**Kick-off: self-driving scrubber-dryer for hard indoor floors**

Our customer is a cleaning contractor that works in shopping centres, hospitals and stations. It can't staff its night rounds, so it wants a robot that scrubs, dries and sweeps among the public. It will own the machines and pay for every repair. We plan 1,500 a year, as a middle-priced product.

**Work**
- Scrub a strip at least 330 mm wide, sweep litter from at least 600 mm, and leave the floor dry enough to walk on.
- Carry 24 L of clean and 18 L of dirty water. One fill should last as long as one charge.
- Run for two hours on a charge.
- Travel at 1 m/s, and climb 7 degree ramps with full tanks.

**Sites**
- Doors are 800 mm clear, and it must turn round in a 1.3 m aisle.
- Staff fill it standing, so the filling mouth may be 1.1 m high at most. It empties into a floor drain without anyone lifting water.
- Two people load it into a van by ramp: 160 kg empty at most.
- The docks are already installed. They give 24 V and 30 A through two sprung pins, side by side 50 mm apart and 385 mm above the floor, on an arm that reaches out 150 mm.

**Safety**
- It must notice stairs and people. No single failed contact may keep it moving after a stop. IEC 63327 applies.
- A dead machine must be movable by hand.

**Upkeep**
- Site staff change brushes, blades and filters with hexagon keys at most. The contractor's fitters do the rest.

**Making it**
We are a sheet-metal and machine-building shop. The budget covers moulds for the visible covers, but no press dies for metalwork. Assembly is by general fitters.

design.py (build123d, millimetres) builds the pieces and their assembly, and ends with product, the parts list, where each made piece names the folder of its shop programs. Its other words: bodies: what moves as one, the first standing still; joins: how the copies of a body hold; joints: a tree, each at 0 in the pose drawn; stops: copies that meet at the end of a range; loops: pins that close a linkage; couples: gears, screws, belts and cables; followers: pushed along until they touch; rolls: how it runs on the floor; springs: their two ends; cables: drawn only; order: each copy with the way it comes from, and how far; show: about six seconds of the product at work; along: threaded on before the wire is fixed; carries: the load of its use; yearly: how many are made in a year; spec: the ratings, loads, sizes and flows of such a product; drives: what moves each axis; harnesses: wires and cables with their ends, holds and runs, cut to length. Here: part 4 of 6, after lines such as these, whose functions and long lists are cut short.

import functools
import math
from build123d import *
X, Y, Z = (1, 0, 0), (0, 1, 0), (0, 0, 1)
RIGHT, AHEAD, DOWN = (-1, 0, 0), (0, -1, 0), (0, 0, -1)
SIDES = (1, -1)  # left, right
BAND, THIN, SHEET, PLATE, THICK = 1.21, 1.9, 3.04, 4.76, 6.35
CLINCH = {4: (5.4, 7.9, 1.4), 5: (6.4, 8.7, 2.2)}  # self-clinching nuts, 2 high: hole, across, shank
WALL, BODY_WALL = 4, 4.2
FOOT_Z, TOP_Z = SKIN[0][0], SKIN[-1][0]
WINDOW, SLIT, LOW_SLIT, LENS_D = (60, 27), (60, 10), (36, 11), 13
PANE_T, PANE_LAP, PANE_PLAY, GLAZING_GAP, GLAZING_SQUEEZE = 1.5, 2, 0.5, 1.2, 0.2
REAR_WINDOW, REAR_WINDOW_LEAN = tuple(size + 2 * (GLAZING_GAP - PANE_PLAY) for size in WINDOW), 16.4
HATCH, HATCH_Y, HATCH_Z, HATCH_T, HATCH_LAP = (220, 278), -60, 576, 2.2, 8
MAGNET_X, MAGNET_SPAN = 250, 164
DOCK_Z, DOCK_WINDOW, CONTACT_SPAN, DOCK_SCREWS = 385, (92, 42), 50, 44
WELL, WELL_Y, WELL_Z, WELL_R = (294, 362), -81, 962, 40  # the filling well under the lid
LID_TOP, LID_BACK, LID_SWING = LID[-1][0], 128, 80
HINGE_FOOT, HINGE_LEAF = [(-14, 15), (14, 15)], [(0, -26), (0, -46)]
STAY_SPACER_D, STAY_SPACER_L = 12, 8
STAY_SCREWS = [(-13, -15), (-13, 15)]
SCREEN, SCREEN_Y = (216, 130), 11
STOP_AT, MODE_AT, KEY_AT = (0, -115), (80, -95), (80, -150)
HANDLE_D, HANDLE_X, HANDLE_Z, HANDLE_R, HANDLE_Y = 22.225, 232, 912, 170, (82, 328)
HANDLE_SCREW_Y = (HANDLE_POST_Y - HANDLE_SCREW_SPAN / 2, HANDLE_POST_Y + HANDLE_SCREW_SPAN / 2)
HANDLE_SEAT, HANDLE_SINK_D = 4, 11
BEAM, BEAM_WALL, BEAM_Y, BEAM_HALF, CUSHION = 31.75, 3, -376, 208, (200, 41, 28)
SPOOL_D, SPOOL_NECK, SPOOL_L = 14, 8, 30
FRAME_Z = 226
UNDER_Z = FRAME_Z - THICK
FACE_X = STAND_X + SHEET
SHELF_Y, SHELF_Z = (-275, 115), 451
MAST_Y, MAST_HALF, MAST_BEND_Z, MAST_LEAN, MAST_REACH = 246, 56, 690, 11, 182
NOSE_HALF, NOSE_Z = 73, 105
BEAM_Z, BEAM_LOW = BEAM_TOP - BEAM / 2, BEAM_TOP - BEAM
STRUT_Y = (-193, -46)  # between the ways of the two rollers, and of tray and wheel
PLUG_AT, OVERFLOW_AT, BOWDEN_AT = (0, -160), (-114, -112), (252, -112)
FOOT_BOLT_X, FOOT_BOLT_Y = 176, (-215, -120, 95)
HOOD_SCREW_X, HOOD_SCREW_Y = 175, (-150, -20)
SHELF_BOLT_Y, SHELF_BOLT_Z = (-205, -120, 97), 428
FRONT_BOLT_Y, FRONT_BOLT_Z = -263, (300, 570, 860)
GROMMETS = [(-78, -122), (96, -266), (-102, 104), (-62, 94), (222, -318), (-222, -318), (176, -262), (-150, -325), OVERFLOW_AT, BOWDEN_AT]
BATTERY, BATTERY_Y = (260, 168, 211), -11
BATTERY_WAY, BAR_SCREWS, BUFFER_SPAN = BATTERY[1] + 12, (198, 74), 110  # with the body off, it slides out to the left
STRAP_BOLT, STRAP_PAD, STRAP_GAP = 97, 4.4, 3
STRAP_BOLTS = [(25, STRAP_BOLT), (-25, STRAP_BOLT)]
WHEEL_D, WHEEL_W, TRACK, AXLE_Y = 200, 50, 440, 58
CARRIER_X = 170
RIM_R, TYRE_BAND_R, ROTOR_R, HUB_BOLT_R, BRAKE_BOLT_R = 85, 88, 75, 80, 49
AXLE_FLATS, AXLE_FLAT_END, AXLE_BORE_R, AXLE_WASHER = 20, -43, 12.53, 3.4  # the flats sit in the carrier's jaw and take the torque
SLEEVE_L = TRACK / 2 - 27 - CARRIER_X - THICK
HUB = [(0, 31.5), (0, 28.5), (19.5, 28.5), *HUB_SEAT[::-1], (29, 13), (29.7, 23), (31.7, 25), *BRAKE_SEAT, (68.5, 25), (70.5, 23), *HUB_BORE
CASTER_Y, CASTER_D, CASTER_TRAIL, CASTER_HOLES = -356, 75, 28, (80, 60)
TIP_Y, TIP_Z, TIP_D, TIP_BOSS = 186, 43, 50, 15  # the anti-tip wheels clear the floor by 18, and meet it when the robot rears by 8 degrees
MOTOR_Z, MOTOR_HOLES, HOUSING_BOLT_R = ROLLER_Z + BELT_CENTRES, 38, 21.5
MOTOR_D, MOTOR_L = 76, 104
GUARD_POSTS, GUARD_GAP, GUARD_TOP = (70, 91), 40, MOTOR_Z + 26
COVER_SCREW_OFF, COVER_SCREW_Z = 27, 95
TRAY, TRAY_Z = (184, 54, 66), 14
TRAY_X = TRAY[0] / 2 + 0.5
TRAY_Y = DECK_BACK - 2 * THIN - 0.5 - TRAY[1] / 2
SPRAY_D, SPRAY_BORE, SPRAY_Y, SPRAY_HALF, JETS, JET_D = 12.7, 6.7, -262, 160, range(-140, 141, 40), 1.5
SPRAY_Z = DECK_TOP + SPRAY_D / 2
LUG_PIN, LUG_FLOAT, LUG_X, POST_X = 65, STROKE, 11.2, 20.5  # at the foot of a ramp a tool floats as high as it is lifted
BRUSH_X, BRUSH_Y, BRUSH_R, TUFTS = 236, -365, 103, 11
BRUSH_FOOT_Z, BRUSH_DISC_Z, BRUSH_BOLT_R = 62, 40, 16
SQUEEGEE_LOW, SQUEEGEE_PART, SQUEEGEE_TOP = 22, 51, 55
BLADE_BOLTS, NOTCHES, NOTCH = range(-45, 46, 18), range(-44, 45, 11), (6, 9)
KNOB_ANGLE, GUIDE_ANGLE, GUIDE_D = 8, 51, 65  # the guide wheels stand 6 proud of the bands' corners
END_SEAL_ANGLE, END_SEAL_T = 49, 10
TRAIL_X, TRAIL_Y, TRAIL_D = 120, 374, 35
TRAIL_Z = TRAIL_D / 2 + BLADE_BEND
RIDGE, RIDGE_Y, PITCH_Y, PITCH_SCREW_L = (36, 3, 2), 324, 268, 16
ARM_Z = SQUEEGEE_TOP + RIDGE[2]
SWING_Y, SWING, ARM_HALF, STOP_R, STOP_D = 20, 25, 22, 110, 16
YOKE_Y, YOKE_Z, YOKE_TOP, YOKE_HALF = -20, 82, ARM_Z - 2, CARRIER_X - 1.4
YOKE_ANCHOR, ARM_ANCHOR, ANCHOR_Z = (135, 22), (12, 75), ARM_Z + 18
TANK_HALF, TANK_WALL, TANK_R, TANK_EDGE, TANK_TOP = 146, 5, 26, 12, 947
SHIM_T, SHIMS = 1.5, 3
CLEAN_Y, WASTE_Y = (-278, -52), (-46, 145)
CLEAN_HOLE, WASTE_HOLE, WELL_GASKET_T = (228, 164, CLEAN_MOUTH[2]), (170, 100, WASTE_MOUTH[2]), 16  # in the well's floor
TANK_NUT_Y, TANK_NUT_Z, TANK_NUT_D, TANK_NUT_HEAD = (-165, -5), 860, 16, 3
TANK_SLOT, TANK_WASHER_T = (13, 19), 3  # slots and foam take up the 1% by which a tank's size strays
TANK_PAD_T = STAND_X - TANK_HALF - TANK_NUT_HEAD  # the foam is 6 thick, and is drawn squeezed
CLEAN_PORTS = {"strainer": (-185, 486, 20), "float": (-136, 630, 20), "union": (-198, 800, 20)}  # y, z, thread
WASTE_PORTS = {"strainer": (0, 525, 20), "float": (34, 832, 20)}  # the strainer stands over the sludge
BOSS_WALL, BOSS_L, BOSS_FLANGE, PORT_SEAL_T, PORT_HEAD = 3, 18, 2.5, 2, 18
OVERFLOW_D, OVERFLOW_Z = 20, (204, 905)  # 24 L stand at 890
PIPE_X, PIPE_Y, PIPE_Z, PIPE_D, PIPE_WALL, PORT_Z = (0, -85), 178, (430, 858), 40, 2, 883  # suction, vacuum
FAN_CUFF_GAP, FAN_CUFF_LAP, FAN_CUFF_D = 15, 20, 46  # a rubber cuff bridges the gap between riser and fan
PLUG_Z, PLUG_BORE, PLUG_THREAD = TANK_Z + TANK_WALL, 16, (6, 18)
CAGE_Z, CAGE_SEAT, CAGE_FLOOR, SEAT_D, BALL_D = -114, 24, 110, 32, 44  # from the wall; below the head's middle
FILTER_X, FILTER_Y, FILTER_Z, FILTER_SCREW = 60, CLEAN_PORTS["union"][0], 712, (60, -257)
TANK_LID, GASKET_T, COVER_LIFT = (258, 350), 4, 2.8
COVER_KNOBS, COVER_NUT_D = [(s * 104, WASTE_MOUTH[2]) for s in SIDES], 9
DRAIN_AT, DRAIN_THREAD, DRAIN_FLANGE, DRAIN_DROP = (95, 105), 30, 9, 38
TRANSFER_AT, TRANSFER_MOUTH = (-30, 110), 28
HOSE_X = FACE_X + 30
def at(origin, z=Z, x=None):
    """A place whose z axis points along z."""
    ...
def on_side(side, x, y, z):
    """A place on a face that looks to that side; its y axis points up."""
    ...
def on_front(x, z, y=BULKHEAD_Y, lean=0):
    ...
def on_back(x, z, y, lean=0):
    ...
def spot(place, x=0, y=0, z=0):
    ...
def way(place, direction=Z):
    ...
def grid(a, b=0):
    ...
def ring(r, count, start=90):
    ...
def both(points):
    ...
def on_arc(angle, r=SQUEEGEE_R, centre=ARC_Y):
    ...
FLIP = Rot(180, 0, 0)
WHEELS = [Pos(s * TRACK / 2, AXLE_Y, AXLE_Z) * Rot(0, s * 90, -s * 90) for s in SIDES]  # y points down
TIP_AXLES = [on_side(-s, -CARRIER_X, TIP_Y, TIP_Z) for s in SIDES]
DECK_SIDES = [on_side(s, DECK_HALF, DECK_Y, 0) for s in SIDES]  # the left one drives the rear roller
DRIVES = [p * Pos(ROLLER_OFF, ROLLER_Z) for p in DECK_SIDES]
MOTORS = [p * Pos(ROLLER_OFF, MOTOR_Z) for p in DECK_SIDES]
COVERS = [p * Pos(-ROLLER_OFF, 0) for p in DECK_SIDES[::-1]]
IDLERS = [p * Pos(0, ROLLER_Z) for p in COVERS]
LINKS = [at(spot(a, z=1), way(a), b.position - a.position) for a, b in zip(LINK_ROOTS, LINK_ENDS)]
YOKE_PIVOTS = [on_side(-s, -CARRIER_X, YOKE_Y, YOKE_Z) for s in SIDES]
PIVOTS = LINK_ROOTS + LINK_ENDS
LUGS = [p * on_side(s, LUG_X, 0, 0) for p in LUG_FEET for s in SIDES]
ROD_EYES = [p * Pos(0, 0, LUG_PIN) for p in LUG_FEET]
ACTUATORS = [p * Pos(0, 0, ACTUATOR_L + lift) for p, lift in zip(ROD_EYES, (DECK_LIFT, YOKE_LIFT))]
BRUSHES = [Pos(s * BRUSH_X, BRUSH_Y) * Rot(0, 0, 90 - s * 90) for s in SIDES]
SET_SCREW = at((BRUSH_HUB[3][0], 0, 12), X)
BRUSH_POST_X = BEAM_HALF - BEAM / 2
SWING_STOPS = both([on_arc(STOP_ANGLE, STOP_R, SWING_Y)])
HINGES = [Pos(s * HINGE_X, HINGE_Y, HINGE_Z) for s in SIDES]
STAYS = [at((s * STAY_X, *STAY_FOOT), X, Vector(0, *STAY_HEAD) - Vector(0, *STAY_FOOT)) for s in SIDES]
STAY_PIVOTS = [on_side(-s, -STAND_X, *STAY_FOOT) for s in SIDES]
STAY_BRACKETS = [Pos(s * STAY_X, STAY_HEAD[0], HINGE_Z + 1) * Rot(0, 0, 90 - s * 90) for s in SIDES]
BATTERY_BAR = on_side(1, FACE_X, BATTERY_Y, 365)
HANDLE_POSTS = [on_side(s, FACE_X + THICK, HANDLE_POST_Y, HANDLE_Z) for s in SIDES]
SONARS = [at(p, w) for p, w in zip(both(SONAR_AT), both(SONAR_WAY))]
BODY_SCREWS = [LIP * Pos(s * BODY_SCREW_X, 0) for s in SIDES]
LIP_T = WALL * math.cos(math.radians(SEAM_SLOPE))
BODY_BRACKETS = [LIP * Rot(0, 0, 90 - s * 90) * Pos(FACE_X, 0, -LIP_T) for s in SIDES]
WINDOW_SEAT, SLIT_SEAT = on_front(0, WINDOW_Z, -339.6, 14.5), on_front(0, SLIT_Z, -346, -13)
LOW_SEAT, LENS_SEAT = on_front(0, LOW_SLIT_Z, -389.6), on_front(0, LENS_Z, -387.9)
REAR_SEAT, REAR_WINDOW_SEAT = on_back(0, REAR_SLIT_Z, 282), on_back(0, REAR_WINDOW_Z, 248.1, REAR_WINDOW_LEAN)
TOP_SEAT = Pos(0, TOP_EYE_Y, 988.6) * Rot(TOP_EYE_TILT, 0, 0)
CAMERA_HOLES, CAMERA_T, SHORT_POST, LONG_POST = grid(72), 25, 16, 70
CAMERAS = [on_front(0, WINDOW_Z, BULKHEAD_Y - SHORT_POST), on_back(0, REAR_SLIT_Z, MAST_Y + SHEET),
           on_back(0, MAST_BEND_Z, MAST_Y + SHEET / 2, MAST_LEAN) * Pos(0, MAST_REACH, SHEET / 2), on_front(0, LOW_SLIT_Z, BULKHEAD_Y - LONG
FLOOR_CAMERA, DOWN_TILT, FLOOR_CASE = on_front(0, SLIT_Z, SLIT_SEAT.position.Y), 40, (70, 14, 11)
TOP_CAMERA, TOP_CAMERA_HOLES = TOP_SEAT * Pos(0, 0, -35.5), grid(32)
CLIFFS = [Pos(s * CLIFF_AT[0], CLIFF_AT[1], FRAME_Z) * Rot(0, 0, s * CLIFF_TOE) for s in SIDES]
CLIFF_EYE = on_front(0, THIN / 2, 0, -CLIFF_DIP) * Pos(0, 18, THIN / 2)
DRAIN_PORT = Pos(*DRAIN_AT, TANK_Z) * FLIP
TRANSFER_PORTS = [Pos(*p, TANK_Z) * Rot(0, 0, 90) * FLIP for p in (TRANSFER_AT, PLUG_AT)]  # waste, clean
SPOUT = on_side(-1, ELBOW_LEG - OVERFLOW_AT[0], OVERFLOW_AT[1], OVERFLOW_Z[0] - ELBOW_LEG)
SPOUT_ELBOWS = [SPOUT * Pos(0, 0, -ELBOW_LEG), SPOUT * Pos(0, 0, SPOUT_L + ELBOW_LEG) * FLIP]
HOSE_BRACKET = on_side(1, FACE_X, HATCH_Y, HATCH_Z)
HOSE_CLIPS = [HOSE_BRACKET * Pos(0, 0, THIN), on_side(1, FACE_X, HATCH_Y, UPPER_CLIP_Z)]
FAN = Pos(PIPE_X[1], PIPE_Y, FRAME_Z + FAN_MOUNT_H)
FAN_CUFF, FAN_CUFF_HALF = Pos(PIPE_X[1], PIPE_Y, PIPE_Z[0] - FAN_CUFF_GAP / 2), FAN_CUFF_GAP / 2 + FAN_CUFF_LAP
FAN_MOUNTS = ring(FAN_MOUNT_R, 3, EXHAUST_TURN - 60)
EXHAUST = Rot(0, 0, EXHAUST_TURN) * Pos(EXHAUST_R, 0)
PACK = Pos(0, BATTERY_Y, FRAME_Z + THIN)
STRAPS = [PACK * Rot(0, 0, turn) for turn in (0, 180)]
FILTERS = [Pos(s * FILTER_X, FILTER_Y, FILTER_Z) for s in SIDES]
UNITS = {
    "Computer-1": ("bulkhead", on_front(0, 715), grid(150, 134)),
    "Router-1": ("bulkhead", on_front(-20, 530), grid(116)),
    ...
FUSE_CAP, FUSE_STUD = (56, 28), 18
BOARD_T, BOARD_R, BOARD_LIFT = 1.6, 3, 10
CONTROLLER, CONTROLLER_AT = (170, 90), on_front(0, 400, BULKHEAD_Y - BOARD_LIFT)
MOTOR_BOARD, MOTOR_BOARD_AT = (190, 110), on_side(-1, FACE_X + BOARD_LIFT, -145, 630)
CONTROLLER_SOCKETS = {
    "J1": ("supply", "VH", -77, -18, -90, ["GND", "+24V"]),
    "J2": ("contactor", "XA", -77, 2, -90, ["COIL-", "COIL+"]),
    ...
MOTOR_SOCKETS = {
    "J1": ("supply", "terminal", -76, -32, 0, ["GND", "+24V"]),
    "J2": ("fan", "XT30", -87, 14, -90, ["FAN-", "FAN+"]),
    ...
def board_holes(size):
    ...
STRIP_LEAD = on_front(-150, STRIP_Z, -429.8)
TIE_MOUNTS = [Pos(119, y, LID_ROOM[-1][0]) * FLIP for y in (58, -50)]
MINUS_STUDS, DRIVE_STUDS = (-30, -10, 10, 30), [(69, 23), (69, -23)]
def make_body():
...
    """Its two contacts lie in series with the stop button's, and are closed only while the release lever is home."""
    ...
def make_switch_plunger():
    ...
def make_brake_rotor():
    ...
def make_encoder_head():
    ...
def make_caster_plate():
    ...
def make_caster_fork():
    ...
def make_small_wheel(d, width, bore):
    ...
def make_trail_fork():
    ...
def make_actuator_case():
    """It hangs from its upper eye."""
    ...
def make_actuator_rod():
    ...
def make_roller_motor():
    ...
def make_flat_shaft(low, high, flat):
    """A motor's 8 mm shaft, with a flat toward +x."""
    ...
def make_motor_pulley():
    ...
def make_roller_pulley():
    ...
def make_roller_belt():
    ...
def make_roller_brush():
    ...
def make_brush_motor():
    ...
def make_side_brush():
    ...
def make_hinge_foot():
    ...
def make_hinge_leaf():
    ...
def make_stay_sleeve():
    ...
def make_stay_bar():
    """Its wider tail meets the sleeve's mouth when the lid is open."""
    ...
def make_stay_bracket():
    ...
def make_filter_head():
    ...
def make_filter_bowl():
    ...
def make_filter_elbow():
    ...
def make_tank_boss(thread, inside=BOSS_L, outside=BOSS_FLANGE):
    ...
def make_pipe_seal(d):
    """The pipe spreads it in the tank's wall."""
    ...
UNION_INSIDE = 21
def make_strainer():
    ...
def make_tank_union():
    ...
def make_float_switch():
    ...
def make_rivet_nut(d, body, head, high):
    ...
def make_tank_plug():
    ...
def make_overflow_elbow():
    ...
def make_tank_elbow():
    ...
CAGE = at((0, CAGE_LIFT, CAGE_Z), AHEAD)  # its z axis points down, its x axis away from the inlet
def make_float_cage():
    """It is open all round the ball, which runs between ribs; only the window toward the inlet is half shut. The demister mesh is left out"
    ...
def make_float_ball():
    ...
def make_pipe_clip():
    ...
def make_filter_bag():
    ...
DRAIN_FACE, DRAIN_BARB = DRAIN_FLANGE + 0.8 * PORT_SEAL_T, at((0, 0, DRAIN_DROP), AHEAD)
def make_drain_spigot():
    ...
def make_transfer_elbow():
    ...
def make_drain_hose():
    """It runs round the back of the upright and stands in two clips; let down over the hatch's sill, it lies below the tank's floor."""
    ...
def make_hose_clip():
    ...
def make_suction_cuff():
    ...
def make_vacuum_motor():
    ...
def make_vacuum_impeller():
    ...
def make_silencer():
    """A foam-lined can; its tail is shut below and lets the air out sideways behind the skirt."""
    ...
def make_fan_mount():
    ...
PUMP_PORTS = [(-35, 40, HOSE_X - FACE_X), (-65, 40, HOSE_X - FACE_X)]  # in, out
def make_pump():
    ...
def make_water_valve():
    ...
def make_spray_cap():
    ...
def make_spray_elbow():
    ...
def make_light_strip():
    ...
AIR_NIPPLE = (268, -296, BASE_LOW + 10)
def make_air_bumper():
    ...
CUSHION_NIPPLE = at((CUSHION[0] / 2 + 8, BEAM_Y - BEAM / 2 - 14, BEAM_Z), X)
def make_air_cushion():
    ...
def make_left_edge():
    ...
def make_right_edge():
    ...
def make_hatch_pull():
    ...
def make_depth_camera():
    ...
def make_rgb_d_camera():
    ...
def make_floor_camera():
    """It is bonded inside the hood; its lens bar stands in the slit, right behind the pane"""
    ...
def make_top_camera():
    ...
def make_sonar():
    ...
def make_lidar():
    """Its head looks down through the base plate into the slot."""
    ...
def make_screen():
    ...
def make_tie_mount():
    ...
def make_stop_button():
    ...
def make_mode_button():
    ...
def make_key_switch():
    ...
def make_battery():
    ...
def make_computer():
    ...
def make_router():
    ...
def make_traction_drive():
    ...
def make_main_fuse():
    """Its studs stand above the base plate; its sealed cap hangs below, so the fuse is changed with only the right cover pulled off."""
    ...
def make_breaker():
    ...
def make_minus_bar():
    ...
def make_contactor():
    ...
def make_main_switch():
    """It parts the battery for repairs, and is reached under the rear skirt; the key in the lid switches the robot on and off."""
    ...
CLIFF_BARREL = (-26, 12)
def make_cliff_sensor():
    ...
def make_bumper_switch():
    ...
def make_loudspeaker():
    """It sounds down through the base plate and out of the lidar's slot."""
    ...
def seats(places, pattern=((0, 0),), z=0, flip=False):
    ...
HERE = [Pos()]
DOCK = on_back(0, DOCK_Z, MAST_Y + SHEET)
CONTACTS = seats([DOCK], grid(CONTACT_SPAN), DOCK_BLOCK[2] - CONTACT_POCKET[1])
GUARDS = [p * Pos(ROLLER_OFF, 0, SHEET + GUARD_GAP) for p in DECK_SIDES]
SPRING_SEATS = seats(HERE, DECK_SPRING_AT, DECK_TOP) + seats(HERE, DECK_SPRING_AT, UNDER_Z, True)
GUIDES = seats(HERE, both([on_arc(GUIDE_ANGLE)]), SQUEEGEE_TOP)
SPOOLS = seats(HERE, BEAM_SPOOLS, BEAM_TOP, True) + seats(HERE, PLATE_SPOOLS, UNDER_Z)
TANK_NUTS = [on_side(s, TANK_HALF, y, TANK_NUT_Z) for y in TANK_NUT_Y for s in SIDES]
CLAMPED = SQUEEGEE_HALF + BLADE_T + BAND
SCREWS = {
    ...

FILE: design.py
    **{f"{job} {k + 1}": screw for k in (0, 1) for job, screw in {
        "hub cap": ("Button screw M4x12", seats([WHEELS[k]], ring(HUB_BOLT_R, 6), -30, True)),
        "brake": ("Button screw M4x12", seats([WHEELS[k]], ring(BRAKE_BOLT_R, 3), HUB[0][1])),
        "housing": ("Button screw M4x12", seats([DRIVES[k]], ring(HOUSING_BOLT_R, 3), 0, True)),
        "driver": ("Button screw M4x12", seats([DRIVES[k]], z=-28.5, flip=True)),
        "pulley": ("Button screw M4x8", seats([DRIVES[k]], z=37.2)),
        "roller motor": ("Button screw M4x8", seats([MOTORS[k]], grid(MOTOR_HOLES, MOTOR_HOLES), SHEET)),
        "guard": ("Button screw M4x8", seats([GUARDS[k]], [(0, z) for z in GUARD_POSTS], THIN)),
        "stub": ("Button screw M6x12", seats([IDLERS[k]], z=2 * SHEET)),
        "end cover": ("Button screw M5x8", seats([COVERS[k] * Pos(0, COVER_SCREW_Z)], grid(2 * COVER_SCREW_OFF), 2 * SHEET)),
        "brush motor": ("Button screw M4x12", seats([BRUSHES[k]], grid(0, 30), BRUSH_FOOT_Z, True)),
        "side brush": ("Button screw M4x10", seats([BRUSHES[k]], ring(BRUSH_BOLT_R, 3, 60), BRUSH_DISC_Z - 4, True)),
    }.items()},
    "battery bar": ("Button screw M4x8", seats([BATTERY_BAR], grid(*BAR_SCREWS), SHEET)),
    "caster": ("Cap screw M8x20", seats([Pos(0, CASTER_Y)], grid(*CASTER_HOLES), NOSE_Z - 4, True)),
    "spools": ("Cap screw M4x35", seats(SPOOLS, z=-SPOOL_L, flip=True)),
    "lower seats": ("Button screw M4x16", seats(SPRING_SEATS[:2], z=12)),
    "upper seats": ("Button screw M4x16", seats(SPRING_SEATS[2:], z=12)),
    "strap": ("Button screw M6x10", seats(STRAPS, STRAP_BOLTS)),
    **{f"foot {k}": ("Button screw M6x10", seats(HERE, [(s * FOOT_BOLT_X, y) for y in FOOT_BOLT_Y], FRAME_Z + SHEET)) for k, s in enumerate(SIDES, 1)},
    "shelf": ("Button screw M5x8", [on_side(s, FACE_X, y, SHELF_BOLT_Z) for s in SIDES for y in SHELF_BOLT_Y]),
    "bulkhead": ("Button screw M5x8", [on_side(s, FACE_X + SHEET, FRONT_BOLT_Y, z) for s in SIDES for z in FRONT_BOLT_Z]),
    "tanks": ("Cap screw M8x20", seats(TANK_NUTS, z=FACE_X - TANK_HALF + TANK_WASHER_T)),
    "filter heads": ("Button screw M4x10", seats(FILTERS, grid(0, 44), -THIN, True)),
    "filter bracket": ("Button screw M4x10", seats(HERE, both([FILTER_SCREW]), TANK_TOP)),
    "fan": ("Button screw M5x8", seats([FAN], FAN_MOUNTS, 3)),
    "pipe clip": ("Button screw M4x8", seats([on_front(0, 450, MAST_Y)], z=4)),
    "hose bracket": ("Button screw M4x6", seats([HOSE_BRACKET], grid(80), THIN)),
    "hose clip": ("Button screw M4x8", seats(HOSE_CLIPS, z=3)),
    "dock": ("Cap screw M4x35", seats([DOCK], grid(0, DOCK_SCREWS), DOCK_BLOCK[2])),
    "controller": ("Button screw M3x6", seats([CONTROLLER_AT], board_holes(CONTROLLER), BOARD_T)),
    "motor board": ("Button screw M3x6", seats([MOTOR_BOARD_AT], board_holes(MOTOR_BOARD), BOARD_T)),
    "body brackets": ("Button screw M4x8", [b * on_side(1, SHEET, y, -24) for b in BODY_BRACKETS for y in (-10, 10)]),

    "body": ("Button screw M5x10", BODY_SCREWS),
    "hood": ("Button screw M5x10", seats(HERE, both([(HOOD_SCREW_X, y) for y in HOOD_SCREW_Y]), TOP_Z)),
    "handle": ("Cap screw M6x80", [on_side(s, HANDLE_X + HANDLE_SEAT, y, HANDLE_Z) for s in SIDES for y in HANDLE_SCREW_Y]),
    "hinge leaves": ("Button screw M3x6", seats(HINGES, HINGE_LEAF, -1, True)),
    "stays": ("Button screw M3x6", seats(STAY_BRACKETS, STAY_SCREWS, -2, True)),
    "hinge feet": ("Button screw M3x6", seats(HINGES, HINGE_FOOT, -3.5)),
}


# Screws that end in a clinch nut: its thread, the thickness under the head, and the sheet that holds each nut
UPRIGHTS = ["Left upright-1", "Right upright-1"]
CLINCHED = {
    "filter bracket": (4, TANK_WALL + THIN, ["Filter bracket-1"] * 2),
    "lower seats": (4, 12 + THIN, ["Deck hood-1"] * 2),
    "end cover 1": (5, 2 * SHEET, ["Deck side-2"] * 2),
    "end cover 2": (5, 2 * SHEET, ["Deck side-1"] * 2),
    "shelf": (5, 2 * SHEET, ["Tank shelf-1"] * 6),
    "bulkhead": (5, 2 * SHEET, sorted(UPRIGHTS * 3)),
    "body": (5, LIP_T + SHEET, ["Body bracket-1", "Body bracket-2"]),
    "hood": (5, WALL + SHEET, UPRIGHTS * 2),
}
CLINCH_NUTS = {d: [(sheet, place * Pos(0, 0, -grip)) for job, (size, grip, sheets) in CLINCHED.items() if size == d
                   for sheet, place in zip(sheets, SCREWS[job][1])] for d in CLINCH}


def all_screws(screw, piece):
    return [place * piece for kind, places in SCREWS.values() if kind == screw for place in places]


def screws(job):
    """The names of the copies that do one job."""
    screw = SCREWS[job][0]
    jobs = [name for name, (kind, places) in SCREWS.items() if kind == screw for _ in places]
    return [f"{screw}-{k}" for k, name in enumerate(jobs, 1) if name == job]


def port(ports, name):
    return on_side(1, TANK_HALF, *ports[name][:2])


def copies(places, piece):
    return [place * piece for place in places]


SWING_SPRING_ENDS = [(Vector(*a, ANCHOR_Z), Vector(*b, ANCHOR_Z)) for a, b in zip(both([YOKE_ANCHOR]), both([ARM_ANCHOR]))]
SHIM_STACK = [Pos(0, 0, SHELF_Z + k * SHIM_T) for k in range(SHIMS)]
TANK_ELBOWS = [on_back(x, PORT_Z, WASTE_Y[1]) for x in PIPE_X]
FILTER_INLET = on_side(1, FILTER_X + 47, FILTER_Y, FILTER_Z + 14)
UNION_OUTLET = port(CLEAN_PORTS, "union") * Pos(0, 0, -UNION_INSIDE) * FLIP
SMALL_PORTS = [port(WASTE_PORTS, name) for name in ("strainer", "float")] + [port(CLEAN_PORTS, name) for name in CLEAN_PORTS]
FLOAT_BALL = TANK_ELBOWS[1] * CAGE * Pos(0, 0, CAGE_FLOOR - BALL_D / 2)
CLIFF_EYES = [place * CLIFF_EYE for place in CLIFFS]
SWING_PIVOT = Pos(0, SWING_Y, YOKE_TOP)
SPRAY_ENDS = [on_side(s, SPRAY_HALF, SPRAY_Y, SPRAY_Z) for s in SIDES]
TRAILS = seats(HERE, both([(TRAIL_X, TRAIL_Y)]))
BUSHES = (PIVOTS + seats(YOKE_PIVOTS, z=CARRIER_X - YOKE_HALF - 1) + [Pos(0, SWING_Y, ARM_Z + PLATE + 1) * FLIP]
          + seats(LUGS, [(0, LUG_PIN)], -1.1))
ROLLING = Rot(0, 90, 0)

if __name__ == "__main__":
    assembly = Compound(children=[
        Location() * make_base_plate(),  # Base plate-1
        *copies([on_side(1, x, 0, 0) for x in (CARRIER_X, -CARRIER_X - THICK)], make_wheel_carrier()),  # Wheel carrier
        on_front(0, UNDER_Z, 20) * make_cross_member(),  # Cross member-1
        Location() * make_nose(),  # Nose-1
        Pos(0, BEAM_Y, BEAM_Z) * make_front_beam(),  # Front beam-1
        *copies([Pos(s * BRUSH_POST_X, BEAM_Y) for s in SIDES], make_brush_post()),  # Brush post
        *copies([Pos(s * BRUSH_X, BRUSH_Y, BRUSH_FOOT_Z + PLATE / 2) * Rot(0, 90 - s * 90, 0) for s in SIDES], make_brush_bracket()),  # Brush bracket
        *copies([facing(0, 0, y) for y in STRUT_Y for facing in (on_front, on_back)], make_cover_strut()),  # Cover strut
        *copies([on_side(s, s * p.position.X + POST_X, p.position.Y, FRAME_Z) for p in ACTUATORS for s in SIDES], make_actuator_post()),  # Actuator post
        Location() * make_rear_mast(),  # Rear mast-1
        Pos(0, BATTERY_Y, FRAME_Z) * make_battery_tray(),  # Battery tray-1
        *copies(STRAPS, make_battery_strap()),  # Battery strap
        *copies(seats(STRAPS, [(0, BATTERY[1] / 2 - 17)], BATTERY[2] + STRAP_GAP), make_strap_pad()),  # Strap pad
        Location() * make_battery_bar(),  # Battery bar-1
        *copies(seats([BATTERY_BAR], grid(BUFFER_SPAN)), make_battery_buffer()),  # Battery buffer
        Location() * make_left_upright(),  # Left upright-1
        Location() * make_right_upright(),  # Right upright-1
        Location() * make_bulkhead(),  # Bulkhead-1
        Location() * make_tank_shelf(),  # Tank shelf-1
        *copies(BODY_BRACKETS, make_body_bracket()),  # Body bracket
        *copies(seats(HERE, GROMMETS, FRAME_Z), make_grommet()),  # Grommet
        Location() * make_body(),  # Body-1
        Location() * make_hood(),  # Hood-1
        Location() * make_lid(),  # Lid-1
        Location() * make_hatch(),  # Hatch-1
        Location() * make_hatch_pull(),  # Hatch pull-1
        *copies(seats([on_side(1, MAGNET_X, HATCH_Y, HATCH_Z)], grid(MAGNET_SPAN)), make_ring(0, 10, 3)),  # Magnet
        Location() * make_bumper(),  # Bumper-1
        Location() * make_left_cover(),  # Left cover-1
        Location() * make_right_cover(),  # Right cover-1
        Location() * make_rear_skirt(),  # Rear skirt-1
        *copies(SPOOLS, make_cover_spool()),  # Cover spool
        Location() * make_light_strip(),  # Light strip-1
        Location() * make_air_bumper(),  # Air bumper-1
        Location() * make_air_cushion(),  # Air cushion-1
        Location() * make_left_edge(),  # Left edge-1
        Location() * make_right_edge(),  # Right edge-1
        *copies(SONARS, make_sonar_horn()),  # Sonar horn
        *copies(SONARS, make_sonar()),  # Sonar
        *copies([WINDOW_SEAT, REAR_WINDOW_SEAT], make_window_pane()),  # Window pane
        REAR_WINDOW_SEAT * make_pane_seal(*REAR_WINDOW, REAR_WINDOW_LEAN),  # Window seal-1
        SLIT_SEAT * make_slit_pane(),  # Slit pane-1
        *copies([LOW_SEAT, REAR_SEAT], make_small_pane()),  # Small pane
        *copies([LOW_SEAT, REAR_SEAT], make_pane_seal(*LOW_SLIT)),  # Pane seal
        LENS_SEAT * make_ring(LENS_D - 2 * GLAZING_SQUEEZE, LENS_D + 2 * (GLAZING_GAP + GLAZING_SQUEEZE), 1),  # Lens seal-1
        *copies([LENS_SEAT, TOP_SEAT], make_ring(0, LENS_D, 1)),  # Lens glass
        Pos(0, 0, HANDLE_Z) * make_handle(),  # Handle-1
        *copies(HANDLE_POSTS, make_handle_post()),  # Handle post
        *copies([on_front(s * HANDLE_X, HANDLE_Z, HANDLE_Y[0]) * Rot(0, 0, 90 - s * 90) for s in SIDES], make_handle_plug()),  # Handle plug
        *copies(seats(HANDLE_POSTS, z=-THICK), make_nut_plate()),  # Nut plate
        *copies(HINGES, make_hinge_foot()),  # Hinge foot
        *copies(HINGES, make_hinge_leaf()),  # Hinge leaf
        *copies(STAYS, make_stay_sleeve()),  # Stay sleeve
        *copies(STAYS, make_stay_bar()),  # Stay bar
        *copies(STAY_BRACKETS, make_stay_bracket()),  # Stay bracket
        *copies(STAY_PIVOTS, make_ring(8.05, STAY_SPACER_D - 0.1, STAY_SPACER_L)),  # Stay spacer
        *copies(seats(STAY_PIVOTS, z=-SHEET, flip=True), make_nut(6, 11, 5)),  # Weld nut
        *copies([p * ROLLING for p in HINGES], make_ring(0, 5, 24, -24)),  # Hinge pin
        *copies(seats(HINGES, HINGE_FOOT, -5.5) + seats(HINGES, HINGE_LEAF, 1, True) + seats(STAY_BRACKETS, STAY_SCREWS, 0, True), make_ring(3, 4, 0, -4)),  # Insert
        *copies(WHEELS, make_wheel_axle()),  # Wheel axle
        *copies(seats(WHEELS, z=-27 - SLEEVE_L), make_axle_sleeve()),  # Axle sleeve
        *copies(seats(WHEELS, z=CARRIER_X - TRACK / 2, flip=True), make_ring(25.3, 39, AXLE_WASHER)),  # Axle washer
        *copies(seats(WHEELS, z=CARRIER_X - TRACK / 2 - AXLE_WASHER, flip=True), make_nut(24, 36, 12)),  # Axle nut
        *copies(WHEELS, make_wheel_stator()),  # Wheel stator
        *copies(WHEELS, make_potting()),  # Potting
        *copies(WHEELS, make_ring(136.4, 2 * ROTOR_R - 0.08, 18, -18)),  # Wheel rotor
        *copies(WHEELS, make_brake_magnet()),  # Brake magnet
        *copies(WHEELS, make_brake_rotor()),  # Brake rotor
        RELEASE * make_release_base(),  # Release base-1
        RELEASE * make_release_lever(),  # Release lever-1
        UNITS["Lever switch-1"][1] * make_lever_switch(),  # Lever switch-1
        UNITS["Lever switch-1"][1] * make_switch_plunger(),  # Switch plunger-1
        *copies(WHEELS, make_encoder_head()),  # Encoder head
        *copies(WHEELS, make_ring(61, 80, -20, -25)),  # Encoder ring
        *copies(seats(WHEELS, z=13), make_ring(20, 28.6, 14)),  # Wheel bearing inner
        *copies(seats(WHEELS, z=13), make_ring(28.8, 47, 14)),  # Wheel bearing outer
        *copies(seats(WHEELS, z=-27), make_ring(25, 32, 12)),  # Cap bearing inner
        *copies(seats(WHEELS, z=-27), make_ring(32.2, 47, 12)),  # Cap bearing outer
        *copies(WHEELS, make_ring(30, 40.1, -27.5, -34)),  # Lip seal
        *copies(WHEELS, make_wheel_hub()),  # Wheel hub
        *copies(WHEELS, make_hub_cap()),  # Hub cap
        *copies(WHEELS, make_ring(2 * RIM_R - 0.1, 2 * TYRE_BAND_R, WHEEL_W / 2, -WHEEL_W / 2)),  # Tyre band
        *copies(WHEELS, make_tyre()),  # Tyre
        Pos(0, CASTER_Y) * make_caster_plate(),  # Caster plate-1
        *copies(seats([Pos(0, CASTER_Y)], grid(*CASTER_HOLES), NOSE_Z + PLATE), make_lock_nut()),  # Lock nut
        Pos(0, CASTER_Y) * make_caster_fork(),  # Caster fork-1
        Pos(0, CASTER_Y + CASTER_TRAIL, CASTER_D / 2) * ROLLING * make_small_wheel(CASTER_D, 31.6, 10.1),  # Caster wheel-1
        *copies(seats(TIP_AXLES, z=8), make_small_wheel(TIP_D, 15.6, 12.1)),  # Anti-tip wheel
        *copies(TIP_AXLES, make_shoulder_screw(16, 10)),  # Anti-tip screw
        *copies(seats(TIP_AXLES, z=-THICK, flip=True), make_nut(10, 16, 5)),  # Anti-tip nut
        Location() * make_deck_hood(),  # Deck hood-1
        Location() * make_tray_rail(),  # Tray rail-1
        Location() * make_deck_bracket(),  # Deck bracket-1
        *copies(DECK_SIDES, make_deck_side()),  # Deck side
        *copies([Pos(s * TRAY_X, TRAY_Y, TRAY_Z) for s in SIDES], make_debris_tray()),  # Debris tray
        Pos(0, SPRAY_Y, SPRAY_Z) * make_spray_bar(),  # Spray bar-1
        SPRAY_ENDS[0] * make_spray_elbow(),  # Spray elbow-1
        SPRAY_ENDS[1] * make_spray_cap(),  # Spray plug-1
        *copies(DRIVES, make_bearing_housing()),  # Bearing housing
        *copies(seats(DRIVES, z=11.5) + seats(DRIVES, z=3.5) + seats(IDLERS, z=-16), make_ring(12, 17.1, 8)),  # Roller bearing inner
        *copies(seats(DRIVES, z=11.5) + seats(DRIVES, z=3.5) + seats(IDLERS, z=-16), make_ring(17.3, 28, 8)),  # Roller bearing outer
        *copies(DRIVES, make_bore_clip()),  # Bore clip
        *copies(DRIVES, make_roller_shaft()),  # Roller shaft
        *copies(DRIVES, make_roller_driver()),  # Roller driver
        *copies(DRIVES, make_roller_pulley()),  # Roller pulley
        *copies(seats(DRIVES, z=36), make_ring(4.3, 15, 1.2)),  # Pulley washer
        *copies(DRIVES, make_roller_belt()),  # Roller belt
        *copies(DRIVES, make_roller_brush()),  # Roller brush
        *copies(MOTORS, make_roller_motor()),  # Roller motor
        *copies(MOTORS, make_flat_shaft(-19.9, 36, 16.9)),  # Roller motor shaft
        *copies(MOTORS, make_motor_pulley()),  # Motor pulley
        *copies(seats(GUARDS, [(0, z) for z in GUARD_POSTS], -GUARD_GAP), make_hex_post(4, GUARD_GAP)),  # Guard post
        *copies(GUARDS, make_belt_guard()),  # Belt guard
        *copies(seats(COVERS, z=SHEET), make_end_cover()),  # End cover
        *copies(seats(COVERS, [(0, COVER_SCREW_Z)], 2 * SHEET), make_latch_button()),  # Latch button
        *copies(IDLERS, make_idler_stub()),  # Idler stub
        *copies(IDLERS, make_idler_hub()),  # Idler hub
        *copies(LINKS, make_lift_link()),  # Lift link
        *copies(BUSHES, make_bush()),  # Bush
        *copies(PIVOTS, make_shoulder_screw(6)),  # Pivot screw
        *copies(LUGS, make_lift_lug()),  # Lift lug
        *copies(ACTUATORS, make_actuator_case()),  # Actuator case
        *copies(ROD_EYES, make_actuator_rod()),  # Actuator rod
        *copies([p * ROLLING for p in ROD_EYES], make_rod_pin()),  # Rod pin
        *copies([p * ROLLING for p in ACTUATORS], make_post_pin()),  # Post pin
        *copies([p * ROLLING * Pos(0, 0, x + PLATE + 0.22) for eyes, x in ((ROD_EYES, LUG_X), (ACTUATORS, POST_X)) for p in eyes], make_e_clip()),  # E-clip
        *copies(SPRING_SEATS, make_spring_seat()),  # Spring seat
        *copies(seats(SPRING_SEATS[:2], z=3), make_deck_spring()),  # Deck spring
        *copies(seats(BRUSHES, z=BRUSH_MOTOR_Z), make_brush_motor()),  # Brush motor
        *copies(BRUSHES, make_flat_shaft(BRUSH_DISC_Z + 1, BRUSH_MOTOR_Z + 14.9, BRUSH_DISC_Z + 1)),  # Brush motor shaft
        *copies(seats(BRUSHES, z=BRUSH_DISC_Z), make_brush_hub()),  # Brush hub
        *copies([p * Pos(0, 0, BRUSH_DISC_Z) * SET_SCREW for p in BRUSHES], make_set_screw(4, 8)),  # Set screw
        *copies(BRUSHES, make_side_brush()),  # Side brush
        Location() * make_squeegee_yoke(),  # Squeegee yoke-1
        Pos(0, 0, YOKE_TOP) * make_wear_pad(),  # Wear pad-1
        Pos(0, 0, ARM_Z) * make_squeegee_arm(),  # Squeegee arm-1
        Pos(0, PITCH_Y, SQUEEGEE_TOP + PITCH_SCREW_L) * make_set_screw(6, PITCH_SCREW_L),  # Pitch screw-1
        *copies([SWING_PIVOT, *YOKE_PIVOTS], make_shoulder_screw(8)),  # Swing screw
        *copies(seats([*PIVOTS, SWING_PIVOT], z=-PLATE, flip=True) + [Pos(0, PITCH_Y, ARM_Z + PLATE)], make_nut(6, 10, 3)),  # Jam nut
        *copies(seats(HERE, SWING_STOPS, ARM_Z), make_swing_stop()),  # Swing stop
        *copies(seats(HERE, both([YOKE_ANCHOR]), YOKE_TOP), make_spring_anchor(ANCHOR_Z - YOKE_TOP)),  # Long anchor
        *copies(seats(HERE, both([ARM_ANCHOR]), ARM_Z + PLATE), make_spring_anchor(ANCHOR_Z - ARM_Z - PLATE)),  # Short anchor
        *copies([at(a, b - a, Z) * Pos(0, 0, 3) for a, b in SWING_SPRING_ENDS], make_swing_spring()),  # Swing spring
        Location() * make_squeegee_body(),  # Squeegee body-1
        *copies([radial(s * END_SEAL_ANGLE, z=0) * ROLLING * Pos(0, 0, -END_SEAL_T / 2) for s in SIDES], make_end_seal()),  # End seal
        Location() * make_inner_blade(),  # Inner blade-1
        Location() * make_outer_blade(),  # Outer blade-1
        Location() * make_inner_band(),  # Inner band-1
        Location() * make_outer_band(),  # Outer band-1
        *copies([radial(a, -CLAMPED) * FLIP for a in BLADE_BOLTS], make_button_screw(5, 60)),  # Blade bolt
        *copies([radial(a, CLAMPED) for a in BLADE_BOLTS], make_knurled_nut()),  # Blade nut
        *copies(seats(HERE, both([on_arc(KNOB_ANGLE)]), ARM_Z + PLATE) + seats(HERE, COVER_KNOBS, WELL_Z + COVER_LIFT + 3), make_star_knob()),  # Star knob
        *copies(seats(GUIDES, z=8), make_small_wheel(GUIDE_D, 15.6, 8.1)),  # Guide wheel
        *copies(GUIDES + STAY_PIVOTS, make_shoulder_screw(16)),  # Guide screw
        *copies(TRAILS, make_trail_fork()),  # Trail fork
        *copies([p * Pos(0, 0, TRAIL_Z) * ROLLING for p in TRAILS], make_small_wheel(TRAIL_D, 16.6, 6.1)),  # Trail wheel
        *copies(seats(TRAILS, z=SQUEEGEE_PART, flip=True) + seats(TRAILS, z=SQUEEGEE_TOP), make_nut(8, 13, 4)),  # Trail nut
        *copies(seats([DOCK], grid(CONTACT_SPAN), -3, True), make_nut(6, 10, 5.2)),  # Nut
        *copies(seats([DOCK], grid(CONTACT_SPAN), 0, True), make_ring(6.4, 17, 3)),  # Wide washer
        *copies(seats([DOCK], grid(CONTACT_SPAN), LUG_SEAT - LUG_T, True), make_lug_nut()),  # Lug nut
        Location() * make_suction_cuff(),  # Suction cuff-1
        *copies(SHIM_STACK, make_waste_shim()),  # Waste shim
        *copies(SHIM_STACK, make_clean_shim()),  # Clean shim
        Location() * make_waste_tank(),  # Waste tank-1
        Location() * make_clean_tank(),  # Clean tank-1
        *copies(TANK_NUTS, make_rivet_nut(8, TANK_NUT_D, 28, TANK_NUT_HEAD)),  # Tank nut
        *copies(seats(TANK_NUTS, z=TANK_NUT_HEAD), make_ring(9, 28, TANK_PAD_T)),  # Tank pad
        *copies(seats(TANK_NUTS, z=FACE_X - TANK_HALF), make_ring(9, 28, TANK_WASHER_T)),  # Tank washer
        Pos(0, 0, WELL_Z - WALL - WELL_GASKET_T) * make_well_gasket(),  # Well gasket-1
        *copies(seats(HERE, COVER_KNOBS, WELL_Z), make_rivet_nut(6, COVER_NUT_D, 14, COVER_LIFT)),  # Cover nut
        Pos(0, 0, WELL_Z + COVER_LIFT - GASKET_T) * make_tank_gasket(),  # Tank gasket-1
        Pos(0, 0, WELL_Z + COVER_LIFT) * make_tank_cover(),  # Tank cover-1
        *copies(SMALL_PORTS, make_tank_boss(20)),  # Tank boss
        *copies(seats(SMALL_PORTS, z=BOSS_FLANGE), make_ring(20.1, 30, PORT_SEAL_T)),  # Port seal
        *copies([DRAIN_PORT, *TRANSFER_PORTS], make_tank_boss(DRAIN_THREAD, TANK_WALL, DRAIN_FLANGE)),  # Drain boss
        *copies(seats([DRAIN_PORT, *TRANSFER_PORTS], z=DRAIN_FLANGE), make_ring(30.1, 40, PORT_SEAL_T)),  # Drain seal
        *copies(TRANSFER_PORTS, make_transfer_elbow()),  # Transfer elbow
        Pos(*OVERFLOW_AT, PLUG_Z) * make_pipe_seal(OVERFLOW_D),  # Floor seal-1
        Pos(*OVERFLOW_AT) * make_overflow_pipe(),  # Overflow pipe-1
        SPOUT * make_overflow_spout(),  # Overflow spout-1
        *copies(SPOUT_ELBOWS, make_overflow_elbow()),  # Overflow elbow
        Pos(*PLUG_AT, PLUG_Z) * make_tank_plug(),  # Tank plug-1
        Pos(*PLUG_AT) * Rot(0, 0, 45) * make_plug_rod(),  # Plug rod-1
        *copies([port(p, "strainer") for p in (WASTE_PORTS, CLEAN_PORTS)], make_strainer()),  # Strainer
        *copies([port(p, "float") for p in (WASTE_PORTS, CLEAN_PORTS)], make_float_switch()),  # Float switch
        port(CLEAN_PORTS, "union") * make_tank_union(),  # Tank union-1
        DRAIN_PORT * make_drain_spigot(),  # Drain spigot-1
        DRAIN_PORT * DRAIN_BARB * Pos(0, 0, 22) * make_ring(30.6, 32, 9),  # Hose clamp-1
        Location() * make_drain_hose(),  # Drain hose-1
        HOSE_BRACKET * make_hose_bracket(),  # Hose bracket-1
        *copies(HOSE_CLIPS, make_hose_clip()),  # Hose clip
        Location() * make_filter_bracket(),  # Filter bracket-1
        *copies(FILTERS, make_filter_head()),  # Filter head
        *copies(FILTERS, make_ring(26, 63, 153, 26)),  # Filter cartridge
        *copies(FILTERS, make_filter_bowl()),  # Filter bowl
        Pos(0, FILTER_Y, FILTER_Z + 14) * ROLLING * make_ring(7, 10, FILTER_X - 36, 36 - FILTER_X),  # Filter nipple-1
        *copies([FILTER_INLET, UNION_OUTLET], make_filter_elbow()),  # Filter elbow
        *copies(TANK_ELBOWS, make_pipe_seal(PIPE_D)),  # Pipe seal
        *copies(TANK_ELBOWS, make_tank_elbow()),  # Tank elbow
        TANK_ELBOWS[0] * make_filter_bag(),  # Filter bag-1
        TANK_ELBOWS[1] * make_float_cage(),  # Float cage-1
        FLOAT_BALL * make_float_ball(),  # Float ball-1
        *copies([Pos(x, PIPE_Y) for x in PIPE_X], make_riser_pipe()),  # Riser pipe
        on_front(0, 450, MAST_Y) * make_pipe_clip(),  # Pipe clip-1
        FAN_CUFF * make_ring(PIPE_D - 0.8, FAN_CUFF_D, FAN_CUFF_HALF, -FAN_CUFF_HALF),  # Fan cuff-1
        *copies(seats([FAN_CUFF, FAN_CUFF * FLIP], z=FAN_CUFF_HALF - 14), make_ring(FAN_CUFF_D - 0.4, FAN_CUFF_D + 1, 9)),  # Cuff clamp
        FAN * EXHAUST * make_silencer(),  # Silencer-1
        FAN * make_vacuum_motor(),  # Vacuum motor-1
        FAN * make_vacuum_impeller(),  # Vacuum impeller-1
        *copies(seats([FAN], FAN_MOUNTS), make_fan_mount()),  # Fan mount
        *copies([UNITS[f"Pump-{k}"][1] for k in (1, 2)], make_pump()),  # Pump
        UNITS["Water valve-1"][1] * make_water_valve(),  # Water valve-1
        PACK * make_battery(),  # Battery-1

        UNITS["Main fuse-1"][1] * make_main_fuse(),  # Main fuse-1
        UNITS["Logic breaker-1"][1] * make_breaker(),  # Logic breaker-1
        UNITS["Tool breaker-1"][1] * make_breaker(),  # Tool breaker-1
        UNITS["Minus bar-1"][1] * make_minus_bar(),  # Minus bar-1
        UNITS["Main switch-1"][1] * make_main_switch(),  # Main switch-1
        UNITS["Contactor-1"][1] * make_contactor(),  # Contactor-1
        UNITS["Traction drive-1"][1] * make_traction_drive(),  # Traction drive-1
        UNITS["Computer-1"][1] * make_computer(),  # Computer-1
        UNITS["Router-1"][1] * make_router(),  # Router-1
        UNITS["Loudspeaker-1"][1] * make_loudspeaker(),  # Loudspeaker-1
        UNITS["Lidar-1"][1] * make_lidar(),  # Lidar-1
        UNITS["Bumper switch-1"][1] * make_bumper_switch(),  # Bumper switch-1
        *copies(CLIFFS, make_cliff_bracket()),  # Cliff bracket
        *copies(CLIFF_EYES, make_cliff_sensor()),  # Cliff sensor
        *copies(CLIFF_EYES + seats(CLIFF_EYES, z=-THIN, flip=True), make_nut(12, 17, 4)),  # Sensor nut
        CONTROLLER_AT * make_controller_board(),  # Controller board-1
        MOTOR_BOARD_AT * make_motor_board(),  # Motor board-1
        *copies(seats([CONTROLLER_AT], board_holes(CONTROLLER), -BOARD_LIFT) + seats([MOTOR_BOARD_AT], board_holes(MOTOR_BOARD), -BOARD_LIFT), make_hex_post(3, BOARD_LIFT)),  # Board post
        *copies(CAMERAS[:3], make_depth_camera()),  # Depth camera
        CAMERAS[3] * make_rgb_d_camera(),  # RGB-D camera-1
        FLOOR_CAMERA * make_floor_camera(),  # Floor camera-1
        TOP_CAMERA * make_top_camera(),  # Top camera-1
        *copies(seats(CAMERAS[:1], CAMERA_HOLES, -SHORT_POST), make_hex_post(4, SHORT_POST)),  # Short camera post
        *copies(seats(CAMERAS[3:], CAMERA_HOLES, -LONG_POST), make_hex_post(4, LONG_POST)),  # Long camera post
        DOCK * make_dock_block(),  # Dock block-1
        *copies(CONTACTS, make_dock_contact()),  # Dock contact
        Pos(0, SCREEN_Y, LID_TOP) * make_screen(),  # Screen-1
        *copies(TIE_MOUNTS, make_tie_mount()),  # Tie mount
        Pos(*STOP_AT, LID_TOP) * make_stop_button(),  # Stop button-1
        Pos(*MODE_AT, LID_TOP) * make_mode_button(),  # Mode button-1
        Pos(*KEY_AT, LID_TOP) * make_key_switch(),  # Key switch-1
        Pos(*STOP_AT, LID_TOP - 7) * make_nut(22, 27, 4),  # Stop nut-1
        *copies(seats(HERE, [MODE_AT, KEY_AT], LID_TOP - 7), make_nut(16, 19, 4)),  # Mode nut
        *copies([place for _, place in CLINCH_NUTS[4]], make_clinch_nut(4)),  # Clinch nut M4
        *copies([place for _, place in CLINCH_NUTS[5]], make_clinch_nut(5)),  # Clinch nut M5
        *all_screws("Button screw M3x6", make_button_screw(3, 6)),  # Button screw M3x6
        *all_screws("Button screw M4x6", make_button_screw(4, 6)),  # Button screw M4x6
        *all_screws("Button screw M4x8", make_button_screw(4, 8)),  # Button screw M4x8
        *all_screws("Button screw M4x10", make_button_screw(4, 10)),  # Button screw M4x10
        *all_screws("Button screw M4x12", make_button_screw(4, 12)),  # Button screw M4x12
        *all_screws("Button screw M4x16", make_button_screw(4, 16)),  # Button screw M4x16
        *all_screws("Button screw M5x8", make_button_screw(5, 8)),  # Button screw M5x8
        *all_screws("Button screw M5x10", make_button_screw(5, 10)),  # Button screw M5x10
        *all_screws("Button screw M6x10", make_button_screw(6, 10)),  # Button screw M6x10
        *all_screws("Button screw M6x12", make_button_screw(6, 12)),  # Button screw M6x12
        *all_screws("Cap screw M4x35", make_cap_screw(4, 35)),  # Cap screw M4x35
        *all_screws("Cap screw M6x80", make_cap_screw(6, 80)),  # Cap screw M6x80
        *all_screws("Cap screw M8x20", make_cap_screw(8, 20)),  # Cap screw M8x20
    ])


# ---- Wiring and hoses

SOCKETS = {**{f"C{ref[1:]}": ("Controller board-1", ref, row[-1]) for ref, row in CONTROLLER_SOCKETS.items()},
           **{f"M{ref[1:]}": ("Motor board-1", ref, row[-1]) for ref, row in MOTOR_SOCKETS.items()}}
SHEETS = {"left": "Left upright-1", "right": "Right upright-1", "bulkhead": "Bulkhead-1", "mast": "Rear mast-1", "base": "Base plate-1"}


def end(copy, by, point, out, row=X, place=None, **more):
    """A cable's end, in the coordinates of the piece that it is on."""
    place = place or UNITS[copy][1]
    return {"on": copy, "by": by, "at": spot(place, *point), "out": way(place, out), "row": way(place, row), **more}


def lug(unit, point, out):
    return end(unit, "ring M6", point, out, Z)


def usb(point, out, row):
    return end("Computer-1", "USB-A", point, out, row, keyed="numbered sleeves")


ENDS = {
    **{name: {"board": board, "ref": ref, "keyed": "lead length"} for name, (board, ref, _) in SOCKETS.items()},
    "battery plus": end("Battery-1", "lead", (-BATTERY[0] / 2, 5, 57), RIGHT, Y, PACK),
    "battery minus": end("Battery-1", "lead", (-BATTERY[0] / 2, -49, 57), RIGHT, Y, PACK),
    "battery data": end("Battery-1", "M8 6", (55, -BATTERY[1] / 2, 45), AHEAD, X, PACK),
    "charge port": end("Battery-1", "XT90", (65, BATTERY[1] / 2, 75), Y, X, PACK),
    "fuse in": lug("Main fuse-1", (FUSE_STUD, 0, 20), Y), "fuse out": lug("Main fuse-1", (-FUSE_STUD, 0, 20), Y),
    "logic in": lug("Logic breaker-1", (-26, 0, 20), (-0.8, 0.6, 0)), "logic out": lug("Logic breaker-1", (26, 0, 20), AHEAD),
    "tool in": lug("Tool breaker-1", (26, 0, 20), (0.6, 0.8, 0)), "tool out": lug("Tool breaker-1", (-26, 0, 20), Y),
    "switch in": lug("Main switch-1", (-13, 0, 30), (-0.4, -0.9, 0)), "switch out": lug("Main switch-1", (13, 0, 30), (-0.4, -0.9, 0)),
    "contactor in": lug("Contactor-1", (0, -15, 48), AHEAD), "logic tap": lug("Contactor-1", (0, -15, 51), (0.6, -0.8, 0)),
    "contactor out": lug("Contactor-1", (0, 15, 48), (-0.8, 0.6, 0)), "tool tap": lug("Contactor-1", (0, 15, 51), (-0.8, -0.6, 0)),
    "coil": end("Contactor-1", "lead", (16.2, -21.6, 28), (0.6, -0.8, 0), Z),
    **{f"minus {k}": lug("Minus bar-1", (x, 0, 20), out) for k, (x, out) in enumerate(zip(MINUS_STUDS, (Y, AHEAD, Y, X)), 1)},
    "drive plus": lug("Traction drive-1", (*DRIVE_STUDS[0], 40), (0.8, -0.6, 0)), "drive minus": lug("Traction drive-1", (*DRIVE_STUDS[1], 40), AHEAD),
    "drive data": end("Traction drive-1", "JST XH 4", (55, 49, 28), Y),
    **{f"drive {k}": end("Traction drive-1", "MR60", (x, -49, 20), AHEAD, Z, keyed="coloured sleeves") for k, x in ((1, -34), (2, -64))},
    **{f"feedback {k}": end("Traction drive-1", "Micro-Fit 2x5", (x, -49, 20), AHEAD, Z, keyed="coloured sleeves") for k, x in ((1, -20), (2, -50))},
    **{name: value for k in (1, 2) for name, value in {
        f"wheel {k}": end(f"Wheel stator-{k}", "lead", (*PHASE_LEAD[1], LEAD_END), DOWN, X, WHEELS[k - 1]),
        f"encoder {k}": end(f"Wheel stator-{k}", "lead", (*SIGNAL_LEAD[1], LEAD_END), DOWN, X, WHEELS[k - 1]),
        f"roller {k}": end(f"Roller motor-{k}", "Superseal 2", (-MOTOR_D / 2, 0, 9 - MOTOR_L), RIGHT, Y, MOTORS[k - 1], keyed="lead length"),
        f"brush {k}": end(f"Brush motor-{k}", "Superseal 2", (0, 0, BRUSH_MOTOR_Z + 94), Z, X, BRUSHES[k - 1]),
        f"pump {k}": end(f"Pump-{k}", "Mini-Fit 2x1", (42, -23, 30), AHEAD),
        f"pump {k} in": end(f"Pump-{k}", "fitting", PUMP_PORTS[0], Y),
        f"pump {k} out": end(f"Pump-{k}", "fitting", PUMP_PORTS[1], Y),
        f"strainer {k}": end(f"Strainer-{k}", "fitting", (0, -20, HOSE_X - TANK_HALF), AHEAD, X, port((WASTE_PORTS, CLEAN_PORTS)[k - 1], "strainer")),
        f"float {k}": end(f"Float switch-{k}", "M8 3", (0, 0, PORT_HEAD), Z, X, port((WASTE_PORTS, CLEAN_PORTS)[k - 1], "float")),
        f"transfer {k}": end(f"Transfer elbow-{k}", "fitting", (0, -TRANSFER_MOUTH, DRAIN_DROP), AHEAD, X, TRANSFER_PORTS[k - 1]),
        f"cliff {k}": end(f"Cliff sensor-{k}", "lead", (0, 0, CLIFF_BARREL[0]), DOWN, X, CLIFF_EYES[k - 1]),
        f"contact {k}": end(f"Nut-{k}", "ring M6", (*grid(CONTACT_SPAN)[k - 1], LUG_SEAT), AHEAD, DOWN, DOCK),
    }.items()},
    **{f"sonar {k}": end(f"Sonar-{k}", "JST PH 4", (0, 0, -24), DOWN, X, place) for k, place in enumerate(SONARS, 1)},
    "lift 1": end("Actuator case-1", "Mini-Fit 2x1", (-19, 36, -25), RIGHT, Z, ACTUATORS[0]),
    "lift 2": end("Actuator case-2", "Mini-Fit 2x1", (-19, 36, -25), RIGHT, Z, ACTUATORS[1]),
    "fan": end("Vacuum motor-1", "lead", (-30.4, -22.8, 40), (-0.8, -0.6, 0), Z, FAN),
    "valve": end("Water valve-1", "Mini-Fit 2x1", (0, -14, 60), AHEAD),
    "valve in": end("Water valve-1", "fitting", (0, -26, HOSE_X - FACE_X), AHEAD),
    "valve out": end("Water valve-1", "fitting", (0, 26, HOSE_X - FACE_X), Y),
    "union": end("Tank union-1", "fitting", (0, -20, HOSE_X - TANK_HALF), AHEAD, X, port(CLEAN_PORTS, "union")),
    "union inside": end("Filter elbow-2", "fitting", (0, 20, 9), Y, X, UNION_OUTLET),
    "filter": end("Filter elbow-1", "fitting", (0, 20, 9), Y, X, FILTER_INLET),
    "spray": end("Spray elbow-1", "fitting", (0, 20, 10), Y, X, SPRAY_ENDS[0]),
    "edge": end("Air bumper-1", "fitting", AIR_NIPPLE, Z, X, Pos()),
    "cushion": end("Air cushion-1", "fitting", (0, 0, 0), Z, X, CUSHION_NIPPLE),
    "edge switch": end("Bumper switch-1", "fitting", (8, 7, 30), Z), "cushion switch": end("Bumper switch-1", "fitting", (8, -7, 30), Z),
    "bumper": end("Bumper switch-1", "JST PH 2", (-9, 0, 22), Z, Y),
    "light": end("Light strip-1", "JST PH 2", (0, 0, -12), DOWN, X, STRIP_LEAD),
    "lidar supply": end("Lidar-1", "JST PH 2", (-18, 10, 52), Z),
    "lidar data": end("Lidar-1", "RJ45", (15, 10, 52), Z),
    "router supply": end("Router-1", "JST XH 2", (-3, -33, 20), AHEAD),
    "router data": end("Router-1", "RJ45", (-2, 33, 15), Y),
    "speaker": end("Loudspeaker-1", "lead", (18, -18, 28), Z),
    "PC supply": end("Computer-1", "Micro-Fit 2x1", (-85, -45, 20), RIGHT, Y),
    "PC link": end("Computer-1", "JST XH 3", (-85, -22, 20), RIGHT, Y),
    "PC router": end("Computer-1", "RJ45", (-22, -60, 15), AHEAD, keyed="lead length"),
    "PC lidar": end("Computer-1", "RJ45", (53, -60, 15), AHEAD, keyed="lead length"),
    "PC sound": end("Computer-1", "JST XH 2", (-62, -60, 24), AHEAD),
    "USB 1": usb((-70, 60, 24), Y, X), "USB 2": usb((70, 60, 24), Y, X), "USB 3": usb((85, -45, 34), X, Y), "USB 4": usb((85, 40, 18), X, Y),
    "USB 5": usb((-85, 15, 18), RIGHT, Y), "USB 6": usb((-85, 42, 18), RIGHT, Y), "USB 7": usb((-85, 28, 34), RIGHT, Y),
